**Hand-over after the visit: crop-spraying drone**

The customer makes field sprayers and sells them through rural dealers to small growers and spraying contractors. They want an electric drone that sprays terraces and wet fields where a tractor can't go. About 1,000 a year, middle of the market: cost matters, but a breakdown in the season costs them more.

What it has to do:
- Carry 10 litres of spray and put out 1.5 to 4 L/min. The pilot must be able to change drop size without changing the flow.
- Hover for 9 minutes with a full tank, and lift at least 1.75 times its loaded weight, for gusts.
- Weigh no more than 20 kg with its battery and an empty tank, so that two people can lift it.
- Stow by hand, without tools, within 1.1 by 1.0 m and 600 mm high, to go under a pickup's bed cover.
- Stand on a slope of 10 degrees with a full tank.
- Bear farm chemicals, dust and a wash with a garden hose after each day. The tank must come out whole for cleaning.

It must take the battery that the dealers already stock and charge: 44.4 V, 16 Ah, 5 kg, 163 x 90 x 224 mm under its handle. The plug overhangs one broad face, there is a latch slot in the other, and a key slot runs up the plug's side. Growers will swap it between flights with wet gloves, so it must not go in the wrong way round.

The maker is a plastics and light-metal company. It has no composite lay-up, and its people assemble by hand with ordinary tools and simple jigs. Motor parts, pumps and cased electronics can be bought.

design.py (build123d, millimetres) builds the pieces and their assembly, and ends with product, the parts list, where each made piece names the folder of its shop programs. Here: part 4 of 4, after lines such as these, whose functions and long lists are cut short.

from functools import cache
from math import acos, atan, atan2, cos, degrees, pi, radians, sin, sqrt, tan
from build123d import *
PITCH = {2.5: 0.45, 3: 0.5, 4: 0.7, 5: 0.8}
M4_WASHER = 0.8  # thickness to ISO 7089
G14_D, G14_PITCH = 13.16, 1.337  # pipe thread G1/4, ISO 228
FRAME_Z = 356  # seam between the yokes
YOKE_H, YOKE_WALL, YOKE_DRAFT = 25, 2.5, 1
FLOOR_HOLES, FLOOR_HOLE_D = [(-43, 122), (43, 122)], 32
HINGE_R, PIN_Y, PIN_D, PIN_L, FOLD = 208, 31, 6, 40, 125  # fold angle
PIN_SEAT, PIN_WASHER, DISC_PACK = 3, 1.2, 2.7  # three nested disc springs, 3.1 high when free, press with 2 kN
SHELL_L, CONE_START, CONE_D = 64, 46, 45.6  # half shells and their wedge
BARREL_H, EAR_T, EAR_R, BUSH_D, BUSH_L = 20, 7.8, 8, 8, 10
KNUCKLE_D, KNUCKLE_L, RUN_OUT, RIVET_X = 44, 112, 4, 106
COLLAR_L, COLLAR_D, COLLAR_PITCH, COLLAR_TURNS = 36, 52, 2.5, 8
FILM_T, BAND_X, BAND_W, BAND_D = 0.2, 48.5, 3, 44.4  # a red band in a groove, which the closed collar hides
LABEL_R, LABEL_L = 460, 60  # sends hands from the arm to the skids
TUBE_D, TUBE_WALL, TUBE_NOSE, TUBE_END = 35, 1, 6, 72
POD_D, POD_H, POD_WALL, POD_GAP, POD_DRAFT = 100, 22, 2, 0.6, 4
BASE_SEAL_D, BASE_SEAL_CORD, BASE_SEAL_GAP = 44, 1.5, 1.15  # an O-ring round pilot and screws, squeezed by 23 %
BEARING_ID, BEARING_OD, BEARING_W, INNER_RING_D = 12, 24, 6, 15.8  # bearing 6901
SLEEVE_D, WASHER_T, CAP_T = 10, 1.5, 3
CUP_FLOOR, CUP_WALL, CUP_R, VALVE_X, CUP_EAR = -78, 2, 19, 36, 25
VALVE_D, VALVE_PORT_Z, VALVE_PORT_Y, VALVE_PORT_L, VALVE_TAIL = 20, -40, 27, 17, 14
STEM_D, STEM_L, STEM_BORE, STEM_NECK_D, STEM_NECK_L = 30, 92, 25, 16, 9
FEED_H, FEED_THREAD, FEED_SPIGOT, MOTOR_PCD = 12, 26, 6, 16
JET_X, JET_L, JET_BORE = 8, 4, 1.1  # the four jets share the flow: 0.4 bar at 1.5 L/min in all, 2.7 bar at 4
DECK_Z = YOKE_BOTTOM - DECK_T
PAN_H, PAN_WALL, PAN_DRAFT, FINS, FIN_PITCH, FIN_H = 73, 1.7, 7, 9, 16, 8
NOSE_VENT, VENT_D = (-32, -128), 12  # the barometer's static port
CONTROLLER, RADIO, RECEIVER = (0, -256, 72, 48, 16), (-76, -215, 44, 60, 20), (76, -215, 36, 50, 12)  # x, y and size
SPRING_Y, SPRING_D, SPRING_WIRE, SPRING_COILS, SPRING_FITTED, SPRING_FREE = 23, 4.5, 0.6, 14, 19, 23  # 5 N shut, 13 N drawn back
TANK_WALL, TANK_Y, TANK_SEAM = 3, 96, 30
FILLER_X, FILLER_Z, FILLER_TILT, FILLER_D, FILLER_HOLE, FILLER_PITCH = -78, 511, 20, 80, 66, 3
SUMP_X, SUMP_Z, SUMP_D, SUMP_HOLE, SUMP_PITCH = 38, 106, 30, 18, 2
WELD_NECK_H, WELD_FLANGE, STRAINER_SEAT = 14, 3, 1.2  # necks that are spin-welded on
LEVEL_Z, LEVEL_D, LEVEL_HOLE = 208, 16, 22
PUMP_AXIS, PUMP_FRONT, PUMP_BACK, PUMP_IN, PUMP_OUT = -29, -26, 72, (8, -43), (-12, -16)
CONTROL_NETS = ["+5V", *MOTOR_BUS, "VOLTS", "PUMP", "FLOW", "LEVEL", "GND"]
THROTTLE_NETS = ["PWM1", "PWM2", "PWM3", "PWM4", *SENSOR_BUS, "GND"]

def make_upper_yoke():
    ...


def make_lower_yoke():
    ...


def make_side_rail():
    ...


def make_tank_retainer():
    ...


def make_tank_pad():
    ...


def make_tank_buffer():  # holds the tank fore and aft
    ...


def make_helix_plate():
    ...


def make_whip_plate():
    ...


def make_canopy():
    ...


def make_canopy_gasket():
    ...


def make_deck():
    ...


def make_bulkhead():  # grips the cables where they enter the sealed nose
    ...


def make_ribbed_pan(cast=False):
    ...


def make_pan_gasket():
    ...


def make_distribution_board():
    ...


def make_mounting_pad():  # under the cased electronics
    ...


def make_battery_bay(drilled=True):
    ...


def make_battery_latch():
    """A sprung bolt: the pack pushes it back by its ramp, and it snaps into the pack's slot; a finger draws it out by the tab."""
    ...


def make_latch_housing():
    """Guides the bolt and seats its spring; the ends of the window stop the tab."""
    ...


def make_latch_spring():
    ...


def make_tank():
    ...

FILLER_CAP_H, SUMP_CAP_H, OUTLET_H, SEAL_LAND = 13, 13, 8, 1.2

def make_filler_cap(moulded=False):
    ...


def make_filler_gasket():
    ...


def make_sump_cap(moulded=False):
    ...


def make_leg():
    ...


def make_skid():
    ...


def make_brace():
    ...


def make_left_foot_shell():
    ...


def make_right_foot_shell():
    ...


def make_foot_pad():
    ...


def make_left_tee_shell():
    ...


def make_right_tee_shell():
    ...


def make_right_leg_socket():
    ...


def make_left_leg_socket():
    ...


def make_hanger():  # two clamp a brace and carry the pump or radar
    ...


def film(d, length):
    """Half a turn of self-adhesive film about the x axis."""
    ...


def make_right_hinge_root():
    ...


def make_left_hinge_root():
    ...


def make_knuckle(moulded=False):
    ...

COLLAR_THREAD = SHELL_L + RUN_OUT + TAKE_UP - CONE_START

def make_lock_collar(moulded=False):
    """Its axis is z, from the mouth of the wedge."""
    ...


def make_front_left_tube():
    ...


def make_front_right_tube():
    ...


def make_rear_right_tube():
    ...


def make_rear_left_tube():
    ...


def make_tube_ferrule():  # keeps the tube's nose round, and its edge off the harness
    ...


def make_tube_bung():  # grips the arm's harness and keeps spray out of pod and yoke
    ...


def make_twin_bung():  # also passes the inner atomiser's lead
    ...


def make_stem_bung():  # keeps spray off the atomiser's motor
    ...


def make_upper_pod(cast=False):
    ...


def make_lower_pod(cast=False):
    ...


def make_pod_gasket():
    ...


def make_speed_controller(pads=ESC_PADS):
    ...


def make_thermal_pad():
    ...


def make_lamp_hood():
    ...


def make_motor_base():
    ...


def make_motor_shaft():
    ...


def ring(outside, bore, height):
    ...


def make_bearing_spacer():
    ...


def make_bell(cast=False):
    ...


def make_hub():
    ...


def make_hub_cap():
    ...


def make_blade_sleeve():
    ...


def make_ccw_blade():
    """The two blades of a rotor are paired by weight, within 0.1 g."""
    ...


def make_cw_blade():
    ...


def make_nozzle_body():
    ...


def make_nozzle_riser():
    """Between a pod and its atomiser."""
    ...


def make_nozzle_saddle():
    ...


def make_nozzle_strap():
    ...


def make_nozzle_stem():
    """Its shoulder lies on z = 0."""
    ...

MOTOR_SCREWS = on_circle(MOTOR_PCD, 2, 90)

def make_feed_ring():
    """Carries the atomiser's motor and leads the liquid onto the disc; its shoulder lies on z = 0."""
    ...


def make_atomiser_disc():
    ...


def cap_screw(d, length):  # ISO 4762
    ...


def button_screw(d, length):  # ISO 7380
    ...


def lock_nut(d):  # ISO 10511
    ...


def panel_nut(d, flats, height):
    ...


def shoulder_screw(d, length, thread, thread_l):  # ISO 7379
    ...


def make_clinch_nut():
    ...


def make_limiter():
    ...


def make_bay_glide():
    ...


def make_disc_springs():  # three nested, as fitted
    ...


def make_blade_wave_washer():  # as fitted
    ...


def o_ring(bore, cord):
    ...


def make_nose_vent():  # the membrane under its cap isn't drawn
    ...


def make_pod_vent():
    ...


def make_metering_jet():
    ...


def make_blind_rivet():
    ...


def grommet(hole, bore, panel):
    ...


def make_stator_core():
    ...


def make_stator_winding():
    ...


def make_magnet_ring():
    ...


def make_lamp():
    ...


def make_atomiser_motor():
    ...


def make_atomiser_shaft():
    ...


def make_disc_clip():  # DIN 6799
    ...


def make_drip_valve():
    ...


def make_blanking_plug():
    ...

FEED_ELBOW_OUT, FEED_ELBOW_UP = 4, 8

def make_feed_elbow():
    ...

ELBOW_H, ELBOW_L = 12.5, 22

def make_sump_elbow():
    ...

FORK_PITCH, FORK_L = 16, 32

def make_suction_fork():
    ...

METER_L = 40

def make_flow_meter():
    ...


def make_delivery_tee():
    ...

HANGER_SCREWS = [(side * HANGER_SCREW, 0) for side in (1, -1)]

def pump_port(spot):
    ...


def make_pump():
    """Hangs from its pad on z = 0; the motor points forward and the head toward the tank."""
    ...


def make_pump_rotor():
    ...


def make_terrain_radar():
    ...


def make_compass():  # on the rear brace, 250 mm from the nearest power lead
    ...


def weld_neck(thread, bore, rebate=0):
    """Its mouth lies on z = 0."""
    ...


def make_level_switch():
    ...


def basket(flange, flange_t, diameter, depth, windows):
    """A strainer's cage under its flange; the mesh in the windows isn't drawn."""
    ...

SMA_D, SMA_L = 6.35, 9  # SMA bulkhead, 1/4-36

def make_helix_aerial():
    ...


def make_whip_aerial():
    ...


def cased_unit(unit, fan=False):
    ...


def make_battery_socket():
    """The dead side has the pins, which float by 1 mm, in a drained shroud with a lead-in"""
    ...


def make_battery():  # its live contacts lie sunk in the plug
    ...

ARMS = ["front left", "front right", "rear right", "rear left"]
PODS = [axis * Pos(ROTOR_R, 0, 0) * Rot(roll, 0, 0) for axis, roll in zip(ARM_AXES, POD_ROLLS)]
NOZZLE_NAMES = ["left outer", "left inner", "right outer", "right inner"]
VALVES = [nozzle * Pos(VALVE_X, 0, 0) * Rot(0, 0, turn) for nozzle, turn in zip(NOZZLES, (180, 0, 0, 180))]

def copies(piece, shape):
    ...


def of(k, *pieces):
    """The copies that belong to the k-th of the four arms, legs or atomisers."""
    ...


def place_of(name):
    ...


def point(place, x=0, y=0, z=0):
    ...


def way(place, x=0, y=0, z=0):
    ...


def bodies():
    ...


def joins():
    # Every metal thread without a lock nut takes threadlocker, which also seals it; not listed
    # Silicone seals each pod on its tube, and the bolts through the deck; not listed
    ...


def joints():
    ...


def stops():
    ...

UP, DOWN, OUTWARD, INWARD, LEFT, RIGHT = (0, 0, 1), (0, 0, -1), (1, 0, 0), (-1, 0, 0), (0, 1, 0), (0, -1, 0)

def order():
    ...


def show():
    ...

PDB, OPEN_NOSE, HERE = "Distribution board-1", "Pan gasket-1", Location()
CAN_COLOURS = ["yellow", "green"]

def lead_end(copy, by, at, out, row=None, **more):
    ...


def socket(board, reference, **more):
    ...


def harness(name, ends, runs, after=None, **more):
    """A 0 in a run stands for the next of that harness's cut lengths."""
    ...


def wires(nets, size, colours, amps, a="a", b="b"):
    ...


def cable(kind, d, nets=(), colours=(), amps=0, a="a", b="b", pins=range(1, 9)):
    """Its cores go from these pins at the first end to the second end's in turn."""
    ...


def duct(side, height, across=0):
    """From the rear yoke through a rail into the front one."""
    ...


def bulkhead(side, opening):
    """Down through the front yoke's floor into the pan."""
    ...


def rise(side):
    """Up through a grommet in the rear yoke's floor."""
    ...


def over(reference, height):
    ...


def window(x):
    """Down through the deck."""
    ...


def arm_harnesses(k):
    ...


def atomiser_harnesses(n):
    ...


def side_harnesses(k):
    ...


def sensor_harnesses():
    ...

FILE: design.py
def avionics_harnesses():
    def controller(pins, x):
        return lead_end("Flight controller-1", f"JST GH {pins}", (x, CONTROLLER[3] / 2, 7), LEFT, OUTWARD, keyed="by its number of pins, and a label")

    def radio(by, y):
        return lead_end("Radio-1", by, (RADIO[2] / 2, y, 8), OUTWARD, LEFT)

    def receiver(by, y):
        return lead_end("Satellite receiver-1", by, (-RECEIVER[2] / 2, y, 5.5), INWARD, LEFT)

    colours = ["red", "yellow", "green", "orange", "white", "blue", "grey", "black"]
    return [
        harness("Flight controller", {"a": controller(8, 0), "b": socket(PDB, "J13")},
                [{"via": ["a", 0, *window(2), over("J13", 30), "b"], "cover": "twisted"}], OPEN_NOSE, wires=wires(CONTROL_NETS, "AWG26", colours, 0.8)),
        harness("Throttles", {"a": controller(7, -13), "b": socket(PDB, "J17")},
                [{"via": ["a", 0, *window(-9), over("J17", 30), "b"], "cover": "twisted"}], OPEN_NOSE,
                wires=wires(THROTTLE_NETS, "AWG26", [*colours[3:7], *CAN_COLOURS, "black"], 0.05)),
        harness("Radio supply", {"a": radio("JST PH 2", 6), "b": socket(PDB, "J16")}, [["a", 0, *window(-24), over("J16", 30), "b"]], OPEN_NOSE,
                wires=wires(["+12V", "GND"], "AWG26", ["red", "black"], 0.35)),
        harness("Radio data", {"a": radio("JST GH 4", -6), "b": controller(4, -26)}, [["a", 0, "b"]], OPEN_NOSE,
                wires=wires(["SBUS", "TX>RX", "RX>TX", "GND"], "AWG26", colours[4:], 0.02)),
        harness("Receiver data", {"a": receiver("JST GH 5", -4), "b": controller(5, 24)}, [["a", 0, "b"]], OPEN_NOSE,
                wires=wires(["+5V", "TX>RX", "RX>TX", "PPS", "GND"], "AWG26", colours[:4] + ["black"], 0.2)),
        harness("Helix lead", {"a": lead_end("Helix aerial-1", "lead", (0, 0, -SMA_L), DOWN), "b": receiver("SMA", 14)},
                [["a", 0, [14, -124, FRAME_Z - 4], "bulkhead", 0, [22, -150, DECK_Z - 18], *window(14)[::-1], "b"]], OPEN_NOSE,
                holds=bulkhead(1, "aerial"), cables=cable("coax RG178", 1.8)),
        harness("Whip lead", {"a": lead_end("Whip aerial-1", "lead", (0, 0, -SMA_L), DOWN), "b": radio("SMA", 20) | {"fitted_in_place": True}},
                [["a", 0, [-152, 84, 350], [-138, 72, 330], [-110, 76, 312], [-88, 98, 306], [-58, 118, 304], *rise(-1), [-52, 112, FRAME_Z + 8], *duct(-1, 12, -6),
                  [-44, -114, FRAME_Z + 6], "bulkhead", 0, [-20, -150, DECK_Z - 18], *window(-17)[::-1], "b"]], OPEN_NOSE,
                holds=bulkhead(-1, "aerial"), cables=cable("coax RG178", 1.8))]


def harnesses():
    listed = sensor_harnesses() + avionics_harnesses()
    for k in range(4):
        listed += arm_harnesses(k) + atomiser_harnesses(k)
    return listed + side_harnesses(0) + side_harnesses(1)


# The list of pieces

def thread(male, d, pitch, start, end, at=Location()):
    return {"male": male, "d": d, "pitch": pitch, "from": point(at, z=start), "to": point(at, z=end)}


def made(folder, material, finish, **more):
    return {"folder": folder, "material": material, "finish": finish, **more}


def standard(name, material="stainless steel 304"):
    return {"bought": name, "material": material, "finish": "stainless steel"}


def unit(name, material, finish, grams, **more):
    return {"bought": name, "material": material, "finish": finish, "grams": grams, **more}


def flow(bar, bore, inlet, outlet):
    return {"of": "water", "bar": bar, "bore": bore, "in": inlet, "out": outlet}


PIPE_STUD = thread(True, G14_D, G14_PITCH, 0, -7)
HANGER_TAPS = [thread(False, 3, PITCH[3], 0, -11, Pos(x, y)) for x, y in HANGER_SCREWS]

if __name__ == "__main__":
    assembly = Compound(children=[
        *copies("Lower yoke", make_lower_yoke()),  # Lower yoke
        *copies("Upper yoke", make_upper_yoke()),  # Upper yoke
        *copies("Side rail", make_side_rail()),  # Side rail
        *copies("Rail limiter", make_limiter()),  # Rail limiter
        *copies("Rail screw", button_screw(4, 10)),  # Rail screw
        *copies("Socket washer", ring(9, 4.3, M4_WASHER)),  # Socket washer
        *copies("Socket bolt", cap_screw(4, 65)),  # Socket bolt
        *copies("Flange bolt", cap_screw(4, 65)),  # Flange bolt
        *copies("Flange washer", ring(9, 4.3, M4_WASHER)),  # Flange washer
        *copies("Whip bolt", cap_screw(4, 65)),  # Whip bolt
        *copies("Socket nut", lock_nut(4)),  # Socket nut
        *copies("Beam washer", ring(9, 4.3, M4_WASHER)),  # Beam washer
        *copies("Beam bolt", cap_screw(4, 65)),  # Beam bolt
        *copies("Beam nut", lock_nut(4)),  # Beam nut
        *copies("Yoke grommet", grommet(FLOOR_HOLE_D, 9, YOKE_WALL)),  # Yoke grommet
        *copies("Helix plate", make_helix_plate()),  # Helix plate
        *copies("Helix aerial", make_helix_aerial()),  # Helix aerial
        *copies("Whip plate", make_whip_plate()),  # Whip plate
        *copies("Whip aerial", make_whip_aerial()),  # Whip aerial
        *copies("Aerial nut", panel_nut(SMA_D, 8, 2)),  # Aerial nut
        *copies("Deck", make_deck()),  # Deck
        *copies("Bulkhead", make_bulkhead()),  # Bulkhead
        *copies("Clinch nut", make_clinch_nut()),  # Clinch nut
        *copies("Canopy gasket", make_canopy_gasket()),  # Canopy gasket
        *copies("Canopy", make_canopy()),  # Canopy
        *copies("Canopy screw", button_screw(4, 10)),  # Canopy screw
        *copies("Ribbed pan", make_ribbed_pan()),  # Ribbed pan
        *copies("Pan gasket", make_pan_gasket()),  # Pan gasket
        *copies("Pan screw", button_screw(4, 10)),  # Pan screw
        *copies("Heel screw", cap_screw(4, 10)),  # Heel screw
        *copies("Nose vent", make_nose_vent()),  # Nose vent
        *copies("Vent nut", panel_nut(VENT_D, 15, 3)),  # Vent nut
        *copies("Pan grommet", grommet(10, 3, PAN_WALL)),  # Pan grommet
        *copies("Distribution board", make_distribution_board()),  # Distribution board
        *copies("Board screw", button_screw(3, 6)),  # Board screw
        *copies("Mounting pad", make_mounting_pad()),  # Mounting pad
        *copies("Radio pad", make_mounting_pad()),  # Radio pad
        *copies("Flight controller", cased_unit(CONTROLLER)),  # Flight controller
        *copies("Radio", cased_unit(RADIO, fan=True)),  # Radio
        *copies("Satellite receiver", cased_unit(RECEIVER)),  # Satellite receiver
        *copies("Battery bay", make_battery_bay()),  # Battery bay
        *copies("Bay glide", make_bay_glide()),  # Bay glide
        *copies("Socket insert", ring(4, 3, -4)),  # Socket insert
        *copies("Battery socket", make_battery_socket()),  # Battery socket
        *copies("Battery socket screw", button_screw(3, 6)),  # Battery socket screw
        *copies("Latch insert", ring(5, 4, -8)),  # Latch insert
        *copies("Battery latch", make_battery_latch()),  # Battery latch
        *copies("Latch spring", make_latch_spring()),  # Latch spring
        *copies("Latch housing", make_latch_housing()),  # Latch housing
        *copies("Latch screw", button_screw(4, 10)),  # Latch screw
        *copies("Battery", make_battery()),  # Battery
        *copies("Tank pad", make_tank_pad()),  # Tank pad
        *copies("Tank buffer", make_tank_buffer()),  # Tank buffer
        *copies("Tank", make_tank()),  # Tank
        *copies("Tank retainer", make_tank_retainer()),  # Tank retainer
        *copies("Retainer screw", button_screw(4, 8)),  # Retainer screw

        *copies("Filler neck", weld_neck(FILLER_D, FILLER_HOLE, STRAINER_SEAT)),  # Filler neck
        *copies("Sump neck", weld_neck(SUMP_D, SUMP_HOLE)),  # Sump neck
        *copies("Filler strainer", basket(FILLER_HOLE + 3.4, 1, FILLER_HOLE - 0.6, 42, 16)),  # Filler strainer
        *copies("Filler gasket", make_filler_gasket()),  # Filler gasket
        *copies("Filler cap", make_filler_cap()),  # Filler cap
        *copies("Sump filter", basket(SUMP_D - SUMP_PITCH - 0.4, 2, SUMP_HOLE - 0.4, 28, 6)),  # Sump filter
        *copies("Sump cap", make_sump_cap()),  # Sump cap
        *copies("Sump elbow", make_sump_elbow()),  # Sump elbow
        *copies("Level grommet", grommet(LEVEL_HOLE, LEVEL_D, TANK_WALL)),  # Level grommet
        *copies("Level switch", make_level_switch()),  # Level switch
        *copies("Right leg socket", make_right_leg_socket()),  # Right leg socket
        *copies("Left leg socket", make_left_leg_socket()),  # Left leg socket
        *copies("Leg", make_leg()),  # Leg
        *copies("Left foot shell", make_left_foot_shell()),  # Left foot shell
        *copies("Right foot shell", make_right_foot_shell()),  # Right foot shell
        *copies("Foot pad", make_foot_pad()),  # Foot pad
        *copies("Skid", make_skid()),  # Skid
        *copies("Left tee shell", make_left_tee_shell()),  # Left tee shell
        *copies("Right tee shell", make_right_tee_shell()),  # Right tee shell
        *copies("Brace", make_brace()),  # Brace
        *copies("Hip bolt", cap_screw(3, 35)),  # Hip bolt
        *copies("Hip nut", lock_nut(3)),  # Hip nut
        *copies("Foot bolt", cap_screw(3, 35)),  # Foot bolt
        *copies("Foot nut", lock_nut(3)),  # Foot nut
        *copies("Tee bolt", cap_screw(3, 35)),  # Tee bolt
        *copies("Tee nut", lock_nut(3)),  # Tee nut
        *copies("Brace bolt", cap_screw(3, 35)),  # Brace bolt
        *copies("Brace nut", lock_nut(3)),  # Brace nut
        *copies("Hanger", make_hanger()),  # Hanger
        *copies("Hanger screw", cap_screw(3, 30)),  # Hanger screw
        *copies("Pump", make_pump()),  # Pump
        *copies("Pump rotor", make_pump_rotor()),  # Pump rotor
        *copies("Suction fork", make_suction_fork()),  # Suction fork
        *copies("Flow meter", make_flow_meter()),  # Flow meter
        *copies("Delivery tee", make_delivery_tee()),  # Delivery tee
        *copies("Terrain radar", make_terrain_radar()),  # Terrain radar
        *copies("Compass", make_compass()),  # Compass
        *copies("Left hinge root", make_left_hinge_root()),  # Left hinge root
        *copies("Right hinge root", make_right_hinge_root()),  # Right hinge root
        *copies("Hinge spring seat", ring(17, 6.4, PIN_SEAT)),  # Hinge spring seat
        *copies("Hinge disc springs", make_disc_springs()),  # Hinge disc springs
        *copies("Hinge pin", shoulder_screw(PIN_D, PIN_L, 5, 9.5)),  # Hinge pin
        *copies("Hinge washer", ring(15, 5.3, PIN_WASHER)),  # Hinge washer
        *copies("Hinge nut", lock_nut(5)),  # Hinge nut
        *copies("Knuckle", make_knuckle()),  # Knuckle
        *copies("Hinge bush", ring(BUSH_D + 0.05, PIN_D + 0.02, BUSH_L)),  # Hinge bush
        *copies("Lock collar", make_lock_collar()),  # Lock collar
        *copies("Red band", film(BAND_D, BAND_W)),  # Red band
        *copies("Arm label", film(TUBE_D, LABEL_L)),  # Arm label
        *copies("Blind rivet", make_blind_rivet()),  # Blind rivet
        *copies("Tube ferrule", make_tube_ferrule()),  # Tube ferrule
        *copies("Front left tube", make_front_left_tube()),  # Front left tube
        *copies("Front right tube", make_front_right_tube()),  # Front right tube
        *copies("Rear right tube", make_rear_right_tube()),  # Rear right tube
        *copies("Rear left tube", make_rear_left_tube()),  # Rear left tube
        *copies("Root bung", make_tube_bung()),  # Root bung
        *copies("Twin bung", make_twin_bung()),  # Twin bung
        *copies("Tube bung", make_tube_bung()),  # Tube bung
        *copies("Upper pod", make_upper_pod()),  # Upper pod
        *copies("Lower pod", make_lower_pod()),  # Lower pod
        *copies("Pod gasket", make_pod_gasket()),  # Pod gasket
        *copies("Pod screw", cap_screw(4, 16)),  # Pod screw
        *copies("Pod grommet", grommet(12, 3, POD_WALL)),  # Pod grommet
        *copies("Pod plug", grommet(12, 0, POD_WALL)),  # Pod plug
        *copies("Blanking screw", button_screw(4, 6)),  # Blanking screw
        *copies("Thermal pad", make_thermal_pad()),  # Thermal pad
        *copies("Speed controller", make_speed_controller()),  # Speed controller
        *copies("Controller screw", button_screw(3, 8)),  # Controller screw
        *copies("Lamp", make_lamp()),  # Lamp
        *copies("Front lamp hood", make_lamp_hood()),  # Front lamp hood
        *copies("Rear lamp hood", make_lamp_hood()),  # Rear lamp hood
        *copies("Pod vent", make_pod_vent()),  # Pod vent
        *copies("Lead grommet", grommet(12, 8.6, POD_WALL)),  # Lead grommet
        *copies("Base seal", o_ring(BASE_SEAL_D, BASE_SEAL_CORD)),  # Base seal
        *copies("Motor base", make_motor_base()),  # Motor base
        *copies("Motor screw", button_screw(4, 12)),  # Motor screw
        *copies("Stator core", make_stator_core()),  # Stator core
        *copies("Stator winding", make_stator_winding()),  # Stator winding
        *copies("Bearing outer ring", ring(BEARING_OD, INNER_RING_D + 0.6, BEARING_W)),  # Bearing outer ring
        *copies("Bearing inner ring", ring(INNER_RING_D, BEARING_ID, BEARING_W)),  # Bearing inner ring
        *copies("Bearing spacer", make_bearing_spacer()),  # Bearing spacer
        *copies("Motor shaft", make_motor_shaft()),  # Motor shaft
        *copies("Shaft washer", ring(15, 5.3, 1.2)),  # Shaft washer
        *copies("Shaft screw", button_screw(5, 10)),  # Shaft screw
        *copies("Bell", make_bell()),  # Bell
        *copies("Magnet ring", make_magnet_ring()),  # Magnet ring
        *copies("Hub", make_hub()),  # Hub
        *copies("Hub screw", button_screw(4, 14)),  # Hub screw
        *copies("Blade sleeve", make_blade_sleeve()),  # Blade sleeve
        *copies("Blade washer", ring(20, 10.5, WASHER_T)),  # Blade washer
        *copies("Blade wave washer", make_blade_wave_washer()),  # Blade wave washer
        *copies("CCW blade", make_ccw_blade()),  # CCW blade
        *copies("CW blade", make_cw_blade()),  # CW blade
        *copies("Hub cap", make_hub_cap()),  # Hub cap
        *copies("Blade bolt", button_screw(5, 25)),  # Blade bolt
        *copies("Nozzle saddle", make_nozzle_saddle()),  # Nozzle saddle
        *copies("Nozzle strap", make_nozzle_strap()),  # Nozzle strap
        *copies("Clamp washer", ring(9, 4.3, M4_WASHER)),  # Clamp washer
        *copies("Clamp bolt", cap_screw(4, 40)),  # Clamp bolt
        *copies("Clamp nut", lock_nut(4)),  # Clamp nut
        *copies("Nozzle riser", make_nozzle_riser()),  # Nozzle riser
        *copies("Nozzle screw", cap_screw(4, 20)),  # Nozzle screw
        *copies("Nozzle body", make_nozzle_body()),  # Nozzle body
        *copies("Drip valve", make_drip_valve()),  # Drip valve
        *copies("Valve nut", panel_nut(10, 14, 3)),  # Valve nut
        *copies("Blanking plug", make_blanking_plug()),  # Blanking plug
        *copies("Nozzle stem", make_nozzle_stem()),  # Nozzle stem
        *copies("Stem nut", panel_nut(STEM_NECK_D, 19, 2.8)),  # Stem nut
        *copies("Stem bung", make_stem_bung()),  # Stem bung
        *copies("Feed ring", make_feed_ring()),  # Feed ring
        *copies("Metering jet", make_metering_jet()),  # Metering jet
        *copies("Feed elbow", make_feed_elbow()),  # Feed elbow
        *copies("Atomiser motor", make_atomiser_motor()),  # Atomiser motor
        *copies("Atomiser shaft", make_atomiser_shaft()),  # Atomiser shaft
        *copies("Atomiser screw", cap_screw(2.5, 25)),  # Atomiser screw
        *copies("Atomiser disc", make_atomiser_disc()),  # Atomiser disc
        *copies("Disc clip", make_disc_clip()),  # Disc clip
    ])

    product = {
        "name": "Crop-spraying quadcopter, 10 litres",
        "yearly": 1000,
        "pieces": {
            "Lower yoke": made("lower_yoke", "PA6-GF30", "black plastic"),
            "Upper yoke": made("upper_yoke", "PA6-GF30", "black plastic"),
            "Side rail": made("side_rail", "aluminium 6063-T6", "#1c1d1f anodised"),
            "Rail limiter": unit("flanged compression limiter for M4, knurled, 7 x 2.5, aluminium", "aluminium", "aluminium", 0.5),
            "Rail screw": standard("ISO7380 M4x10"),
            "Socket washer": standard("ISO7089 M4"),
            "Socket bolt": standard("ISO4762 M4x65"),
            "Flange bolt": standard("ISO4762 M4x65"),
            "Flange washer": standard("ISO7089 M4"),
            "Whip bolt": standard("ISO4762 M4x65"),
            "Socket nut": standard("ISO10511 M4"),
            "Beam washer": standard("ISO7089 M4"),
            "Beam bolt": standard("ISO4762 M4x65"),
            "Beam nut": standard("ISO10511 M4"),
            "Yoke grommet": unit("rubber grommet, blind, for a 32 mm hole, 2.5 mm panel, pierced", "rubber", "black rubber", 6, flexible=True),
            "Helix plate": made("helix_plate", "aluminium 5052-H32", "#1c1d1f anodised"),
            "Helix aerial": unit("GNSS helix aerial with SMA bulkhead and lead", "ASA", "black plastic", 22, threads=[thread(True, SMA_D, 0.706, 0, -SMA_L)]),
            "Whip plate": made("whip_plate", "aluminium 5052-H32", "#1c1d1f anodised"),
            "Whip aerial": unit("2.4 GHz whip aerial with SMA bulkhead and lead", "ABS", "grey plastic", 10, threads=[thread(True, SMA_D, 0.706, 0, -SMA_L)]),
            "Aerial nut": unit("SMA panel nut 1/4-36", "brass", "nickel", 0.5, threads=[thread(False, SMA_D, 0.706, 0, 2)]),
            "Deck": made("deck", "aluminium 5052-H32", "#1c1d1f anodised"),
            "Bulkhead": made("bulkhead", "rubber EPDM", "black rubber"),
            "Clinch nut": standard("CLINCH M4"),
            "Canopy gasket": made("canopy_gasket", "foam", "black rubber"),
            "Canopy": made("canopy", "ASA", "#2a3a9c plastic"),
            "Canopy screw": standard("ISO7380 M4x10"),
            "Ribbed pan": made("ribbed_pan", "aluminium A380", "#2b2d2e paint"),
            "Pan gasket": made("pan_gasket", "foam", "black rubber"),
            "Pan screw": standard("ISO7380 M4x10"),
            "Heel screw": standard("ISO4762 M4x10"),
            "Nose vent": unit("screw-in membrane vent M12x1.5 with its seal, ePTFE, IP68", "PA6", "black plastic", 1.6, threads=[thread(True, VENT_D, 1.5, 0, -7)]),
            "Vent nut": unit("thin panel nut M12x1.5, hexagon 15, 3 thick, nylon", "PA6", "black plastic", 0.3, threads=[thread(False, VENT_D, 1.5, 0, 3)]),
            "Pan grommet": unit("sealing grommet for a 10 mm hole and cables of 3 to 5 mm, IP67", "rubber EPDM", "black rubber", 0.7, flexible=True),
            "Distribution board": made("distribution_board", "FR4", "green"),
            "Board screw": standard("ISO7380 M3x6"),
            "Mounting pad": made("mounting_pad", "foam", "grey rubber"),
            "Radio pad": unit("self-adhesive thermal gap pad 34 x 42 x 2, acrylic elastomer, 2 W/mK", "rubber", "grey rubber", 5),
            "Flight controller": unit("agricultural flight controller with inertial sensors, barometer, pulse outputs and two CAN ports, 5 V 3 W", "aluminium", "#1c1d1f anodised", 87),
            "Radio": unit("fan-cooled 2.4 GHz control and telemetry radio, 12 V 4 W", "aluminium", "dark grey paint", 74),
            "Satellite receiver": unit("RTK satellite receiver, 5 V 1 W", "ABS", "black plastic", 30),
            "Battery bay": made("battery_bay", "PA6-GF30", "black plastic"),
            "Bay glide": unit("push-in glide with ribbed stem for a 5 mm hole, domed head 12 x 1.3, acetal", "acetal (POM)", "black plastic", 0.23),
            "Socket insert": {"bought": "INSERT M3x4"},
            "Battery socket": unit("anti-spark battery socket with leads, two floating power pins and three data pins, 60 V 150 A, 300 A peak", "PA6", "#d9a520 plastic", 45),
            "Battery socket screw": standard("ISO7380 M3x6"),
            "Latch insert": {"bought": "INSERT M4x8"},
            "Battery latch": made("battery_latch", "acetal (POM)", "black plastic"),
            "Latch spring": made("latch_spring", "stainless steel 304", "stainless steel"),
            "Latch housing": made("latch_housing", "PA6-GF30", "black plastic"),
            "Latch screw": standard("ISO7380 M4x10"),
            "Battery": unit("plug-in lithium polymer battery 12S, 44.4 V 16 Ah, hard case, keyed plug, protection board that reports over CAN, thermistor and switch",
                            "ABS", "dark grey plastic", 5000),
            "Tank pad": made("tank_pad", "rubber EPDM", "black rubber"),
            "Tank buffer": made("tank_buffer", "rubber EPDM", "black rubber"),
            "Tank": made("tank", "HDPE", "#ecece6 plastic"),
            "Tank retainer": made("tank_retainer", "aluminium 5052-H32", "#1c1d1f anodised"),
            "Retainer screw": standard("ISO7380 M4x8"),
            "Filler neck": unit("spin-weld neck with an 80 mm thread, HDPE", "HDPE", "#ecece6 plastic", 22,
                                threads=[thread(True, FILLER_D, FILLER_PITCH, 0, 2 - WELD_NECK_H)]),
            "Sump neck": unit("spin-weld neck with a 30 mm thread, HDPE", "HDPE", "#ecece6 plastic", 6.5,
                              threads=[thread(True, SUMP_D, SUMP_PITCH, 0, 2 - WELD_NECK_H)]),
            "Filler strainer": unit("filler strainer basket 65 mm, stainless mesh", "PP", "white plastic", 14),
            "Filler gasket": made("filler_gasket", "foam", "black rubber"),
            "Filler cap": made("filler_cap", "PP", "black plastic", threads=[thread(False, FILLER_D, FILLER_PITCH, -SEAL_LAND - 1.5 * FILLER_PITCH, -FILLER_CAP_H)]),
            "Sump filter": unit("thimble filter, 50 mesh, with EPDM sealing flange", "rubber EPDM", "black rubber", 3),
            "Sump cap": made("sump_cap", "PP", "black plastic",
                             threads=[thread(False, SUMP_D, SUMP_PITCH, -SEAL_LAND - 1.5 * SUMP_PITCH, -SUMP_CAP_H), thread(False, G14_D, G14_PITCH, OUTLET_H, 0)]),
            "Sump elbow": unit("push-in elbow G1/4, 10 mm tube, swivelling, acetal", "acetal (POM)", "black plastic", 10, threads=[PIPE_STUD]),
            "Level grommet": unit("push-in tank seal for a 22 mm hole, 16 mm bore", "rubber EPDM", "black rubber", 2, flexible=True),
            "Level switch": unit("side-entry float switch with M8 socket, reed contact, 5 V", "PP", "white plastic", 14),
            "Right leg socket": made("right_leg_socket", "PA6-GF30", "black plastic"),
            "Left leg socket": made("left_leg_socket", "PA6-GF30", "black plastic"),
            "Leg": made("leg", "aluminium 6061-T6", "#1c1d1f anodised"),
            "Left foot shell": made("left_foot_shell", "PA6-GF30", "black plastic"),
            "Right foot shell": made("right_foot_shell", "PA6-GF30", "black plastic"),
            "Foot pad": made("foot_pad", "rubber EPDM", "black rubber"),
            "Skid": made("skid", "aluminium 6061-T6", "#1c1d1f anodised"),
            "Left tee shell": made("left_tee_shell", "PA6-GF30", "black plastic"),
            "Right tee shell": made("right_tee_shell", "PA6-GF30", "black plastic"),
            "Brace": made("brace", "aluminium 6061-T6", "#1c1d1f anodised"),
            "Hip bolt": standard("ISO4762 M3x35"),
            "Hip nut": standard("ISO10511 M3"),
            "Foot bolt": standard("ISO4762 M3x35"),
            "Foot nut": standard("ISO10511 M3"),
            "Tee bolt": standard("ISO4762 M3x35"),
            "Tee nut": standard("ISO10511 M3"),
            "Brace bolt": standard("ISO4762 M3x35"),
            "Brace nut": standard("ISO10511 M3"),
            "Hanger": made("hanger", "PA6-GF30", "black plastic"),
            "Hanger screw": standard("ISO4762 M3x30"),
            "Pump": unit("diaphragm pump, 5 L/min, on a brushless motor with driver, 48 V 60 W", "PP", "black plastic", 330,
                         threads=HANGER_TAPS + [thread(False, G14_D, G14_PITCH, 0, -9, pump_port(spot)) for spot in (PUMP_IN, PUMP_OUT)]),
            "Pump rotor": unit("diaphragm pump, 5 L/min, on a brushless motor with driver, 48 V 60 W", "aluminium", "#1c1d1f anodised", 58),
            "Suction fork": unit("push-in Y fitting G1/4, two 10 mm tubes, swivelling, acetal", "acetal (POM)", "black plastic", 14, threads=[PIPE_STUD]),
            "Flow meter": unit("turbine flow meter G1/4, 0.3 to 6 L/min, 5 V", "acetal (POM)", "black plastic", 28,
                               threads=[PIPE_STUD, thread(False, G14_D, G14_PITCH, METER_L, METER_L - 9)]),
            "Delivery tee": unit("push-in tee G1/4, two 8 mm tubes, swivelling, acetal", "acetal (POM)", "black plastic", 11, threads=[PIPE_STUD]),
            "Terrain radar": unit("24 GHz terrain radar, 15 m, CAN with terminator, 12 V 1.5 W", "ABS", "black plastic", 60, threads=HANGER_TAPS),
            "Compass": unit("potted three-axis compass with lead, CAN with terminator, 12 V 0.3 W", "ABS", "black plastic", 7),
            "Left hinge root": made("left_hinge_root", "PA6-GF30", "black plastic"),
            "Right hinge root": made("right_hinge_root", "PA6-GF30", "black plastic"),
            "Hinge pin": unit("shoulder screw 6 x 40, M5, ISO 7379, stainless", "stainless steel 304", "stainless steel", 12.6,
                              threads=[thread(True, 5, 0.8, -1.6, -9.5)]),
            "Hinge spring seat": unit("thick washer M6, DIN 7349, 6.4 x 17 x 3", "stainless steel 304", "stainless steel", 4.6),
            "Hinge disc springs": unit("three nested disc springs 18 x 6.2 x 0.8, DIN 2093", "stainless spring steel 301", "stainless steel", 4.3),
            "Hinge washer": unit("large washer M5, ISO 7093, 5.3 x 15 x 1.2", "stainless steel 304", "stainless steel", 1.5),
            "Hinge nut": standard("ISO7040 M5"),
            "Knuckle": made("knuckle", "PA6-GF30", "black plastic", threads=[thread(True, KNUCKLE_D, COLLAR_PITCH, SHELL_L + RUN_OUT, KNUCKLE_L, Rot(0, 90, 0))]),
            "Hinge bush": unit("wrapped composite bush 6 x 8 x 10", "bronze", "bronze", 1.6),
            "Lock collar": made("lock_collar", "PA6-GF30", "black plastic", threads=[thread(False, KNUCKLE_D, COLLAR_PITCH, COLLAR_THREAD, COLLAR_L)]),
            "Red band": unit("self-adhesive red polyester film, 3 x 69 x 0.2", "PET", "#d0202a plastic", 0.06),
            "Arm label": unit("self-adhesive polyester label 60 x 54 x 0.2, printed: don't lift here, lift by the skids", "PET", "#d9a520 plastic", 0.9),
            "Blind rivet": unit("multi-grip blind rivet for plastics, 4 x 10, dome, aluminium", "aluminium", "aluminium", 0.6, set=True),
            "Tube ferrule": made("tube_ferrule", "aluminium 6061-T6", "#1c1d1f anodised"),
            "Front left tube": made("front_left_tube", "aluminium 7075-T6", "#1c1d1f anodised"),
            "Front right tube": made("front_right_tube", "aluminium 7075-T6", "#1c1d1f anodised"),
            "Rear right tube": made("rear_right_tube", "aluminium 7075-T6", "#1c1d1f anodised"),
            "Rear left tube": made("rear_left_tube", "aluminium 7075-T6", "#1c1d1f anodised"),
            "Root bung": made("tube_bung", "rubber EPDM", "black rubber"),
            "Twin bung": made("twin_bung", "rubber EPDM", "black rubber"),
            "Tube bung": made("tube_bung", "rubber EPDM", "black rubber"),
            "Upper pod": made("upper_pod", "aluminium A380", "black paint"),
            "Lower pod": made("lower_pod", "aluminium A380", "black paint"),
            "Pod gasket": made("pod_gasket", "silicone", "black rubber"),
            "Pod screw": standard("ISO4762 M4x16"),
            "Pod grommet": unit("sealing grommet for a 12 mm hole and cables of 3 to 5 mm, IP67", "rubber EPDM", "black rubber", 0.95, flexible=True),
            "Pod plug": unit("rubber grommet, blind, for a 12 mm hole, 2 mm panel", "rubber", "black rubber", 1.1, flexible=True),
            "Blanking screw": standard("ISO7380 M4x6"),
            "Thermal pad": unit("thermal gap pad 20 x 46 x 1.5, ceramic-filled silicone, 3 W/mK, insulating", "silicone", "grey rubber", 4),
            "Speed controller": made("speed_controller", "FR4", "green"),
            "Controller screw": standard("ISO7380 M3x8"),
            "Lamp": unit("potted LED position lamp with leads, 12 V 1 W", "PC", "white plastic", 5),
            "Front lamp hood": made("lamp_hood", "PC", "#2a2a2e plastic"),
            "Rear lamp hood": made("lamp_hood", "PC", "#c8424e plastic"),
            "Pod vent": unit("self-adhesive membrane vent, 10 mm, ePTFE on polyester, IP67", "PET", "white plastic", 0.03),
            "Lead grommet": unit("sealing grommet for a 12 mm hole and a cable of 9 mm, IP67", "silicone", "black rubber", 0.6, flexible=True),
            "Base seal": {"bought": "ORING 44x1.5", "material": "rubber FKM", "finish": "black rubber"},
            "Motor base": made("motor_base", "aluminium 6061-T6", "#1c1d1f anodised"),
            "Motor screw": standard("ISO7380 M4x12"),
            "Stator core": unit("frameless outrunner motor 8120, 120 KV, 44.4 V 2400 W", "electrical steel", "steel", 215),
            "Stator winding": unit("frameless outrunner motor 8120, 120 KV, 44.4 V 2400 W", "copper", "copper", 115),
            "Bearing outer ring": unit("sealed ball bearing 6901-2RS, 12 x 24 x 6", "steel", "steel", 7.5),
            "Bearing inner ring": unit("sealed ball bearing 6901-2RS, 12 x 24 x 6", "steel", "steel", 3.5),
            "Bearing spacer": made("bearing_spacer", "stainless steel 303", "stainless steel"),
            "Motor shaft": made("motor_shaft", "stainless steel 420", "stainless steel"),
            "Shaft washer": unit("large washer M5, ISO 7093, 5.3 x 15 x 1.2", "stainless steel 304", "stainless steel", 1.5),
            "Shaft screw": standard("ISO7380 M5x10"),
            "Bell": made("bell", "aluminium A380", "black paint"),
            "Magnet ring": unit("frameless outrunner motor 8120, 120 KV, 44.4 V 2400 W", "steel", "#26282a paint", 150),
            "Hub": made("hub", "aluminium 6061-T6", "#1c1d1f anodised"),
            "Hub screw": standard("ISO7380 M4x14"),
            "Blade sleeve": made("blade_sleeve", "stainless steel 303", "stainless steel"),
            "Blade washer": unit("ptfe washer M10, 10.5 x 20 x 1.5", "PTFE", "white plastic", 0.75),
            "Blade wave washer": unit("single-wave spring washer 10.5 x 20 x 0.4, 2.5 high, 45 N at 1.5 mm", "stainless spring steel 301", "stainless steel", 0.7),
            "CCW blade": made("ccw_blade", "PA6-GF30", "black plastic"),
            "CW blade": made("cw_blade", "PA6-GF30", "black plastic"),
            "Hub cap": made("hub_cap", "aluminium 6061-T6", "#1c1d1f anodised"),
            "Blade bolt": standard("ISO7380 M5x25"),
            "Nozzle saddle": made("nozzle_saddle", "PA6-GF30", "black plastic"),
            "Nozzle strap": made("nozzle_strap", "PA6-GF30", "black plastic"),
            "Clamp washer": standard("ISO7089 M4"),
            "Clamp bolt": standard("ISO4762 M4x40"),
            "Clamp nut": standard("ISO10511 M4"),
            "Nozzle riser": made("nozzle_riser", "PA6-GF30", "black plastic"),
            "Nozzle screw": standard("ISO4762 M4x20"),
            "Nozzle body": made("nozzle_body", "PA6-GF30", "black plastic"),
            "Drip valve": unit("diaphragm anti-drip valve, opens at 0.7 bar, FKM, with 8 mm push-in tee", "acetal (POM)", "black plastic", 24,
                               threads=[thread(True, 10, 1, CUP_FLOOR + CUP_WALL, CUP_FLOOR - 5)]),
            "Valve nut": unit("thin panel nut M10x1, hexagon 14, 3 thick, nylon", "PA6", "black plastic", 0.4, threads=[thread(False, 10, 1, 0, 3)]),
            "Blanking plug": unit("push-in blanking plug for an 8 mm port", "acetal (POM)", "black plastic", 0.8),
            "Nozzle stem": made("nozzle_stem", "aluminium 6061-T6", "#2f9be8 anodised"),
            "Stem nut": unit("thin panel nut M16x1.5, hexagon 19, 2.8 thick, stainless", "stainless steel 304", "stainless steel", 2.7,
                             threads=[thread(False, STEM_NECK_D, 1.5, 0, 2.8)]),
            "Stem bung": made("stem_bung", "rubber EPDM", "black rubber"),
            "Feed ring": made("feed_ring", "aluminium 6061-T6", "#1c1d1f anodised"),
            "Metering jet": unit("screw-in metering jet M3, bore 1.1, stainless", "stainless steel 316", "stainless steel", 0.4, threads=[thread(True, 3, 0.5, 0, -JET_L)]),
            "Feed elbow": unit("barbed elbow M5, 4 mm hose, stainless", "stainless steel 316", "stainless steel", 3, threads=[thread(True, 5, 0.8, 0, -4.5)]),
            "Atomiser motor": unit("sealed brushless motor 2444 with driver, 48 V 30 W", "aluminium", "#1c1d1f anodised", 60,
                                   threads=[thread(False, 2.5, 0.45, 0, 9, Pos(x, y)) for x, y in MOTOR_SCREWS]),
            "Atomiser shaft": unit("sealed brushless motor 2444 with driver, 48 V 30 W", "stainless steel 316", "stainless steel", 6),
            "Atomiser screw": standard("ISO4762 M2.5x25"),
            "Atomiser disc": made("atomiser_disc", "acetal (POM)", "black plastic"),
            "Disc clip": standard("DIN6799 3.2", "stainless spring steel 301"),
        },
        "bodies": bodies(),
        "joins": joins(),
        "joints": joints(),
        "stops": stops(),
        "springs": [{"copy": "Latch spring-1", "from": ["frame", point(place_of("Latch spring-1"), z=SPRING_FITTED)], "to": ["latch", point(place_of("Latch spring-1"))]}],
        "drives": [  # 120 rpm/V, 0.08 N m/A; a rotor lifts 68 N at 3,330 rpm and 2 N m, and 139 N at 4,700 rpm, 4.2 N m and 42 V
            *({"joint": f"{arm} rotor", "by": of(k, "Stator core", "Magnet ring"), "rated": 2.4, "peak": 4.8, "speed": 4700 * 6, "brake": False}
              for k, arm in enumerate(ARMS)),
            *({"joint": f"{name} disc", "by": of(k, "Atomiser motor", "Atomiser shaft"), "rated": 0.025, "peak": 0.06, "speed": 10000 * 6, "brake": False}
              for k, name in enumerate(NOZZLE_NAMES)),
            {"joint": "pump", "by": ["Pump-1", "Pump rotor-1"], "rated": 0.12, "peak": 0.3, "speed": 4000 * 6, "brake": False}],
        "tools": [{"on": "Tank-1", "at": [0, 0, FRAME_Z - 40], "payload_kg": 10}],
        "balances": True,
        "carries": [{"on": ["Tank-1"], "newtons": 100}],
        "harnesses": harnesses(),
        "order": order(),
        "show": show(),
        "spec": {
            "grams": 16000,
            "size": [None, None, 530],
            "volts": 44.4,
            "watts": 3400,
            "run_hours": 0.15,
            "loads": [{"on": "Hub-1", "newtons": 139, "way": way(PODS[0], z=1)}],
            "flows": [  # the stretches between the hoses
                flow(0.03, 6, [0, 0, FRAME_Z], point(place_of("Sump elbow-1"), ELBOW_L - 2, 0, ELBOW_H)),
                flow(3, 5, point(place_of("Suction fork-1"), FORK_PITCH / 2, 0, FORK_L - 2), point(place_of("Delivery tee-1"), ELBOW_L - 2, 0, ELBOW_H)),
                flow(3, 2, point(VALVES[0], VALVE_PORT_L - 2, VALVE_PORT_Y, VALVE_PORT_Z), point(VALVES[0], z=CUP_FLOOR - VALVE_TAIL + 2)),
                flow(3, 0.9, point(place_of("Feed elbow-1"), 1 - FEED_ELBOW_UP, 0, FEED_ELBOW_OUT), point(place_of("Feed ring-1"), JET_X, 0, 1 - FEED_H))],
        },
    }
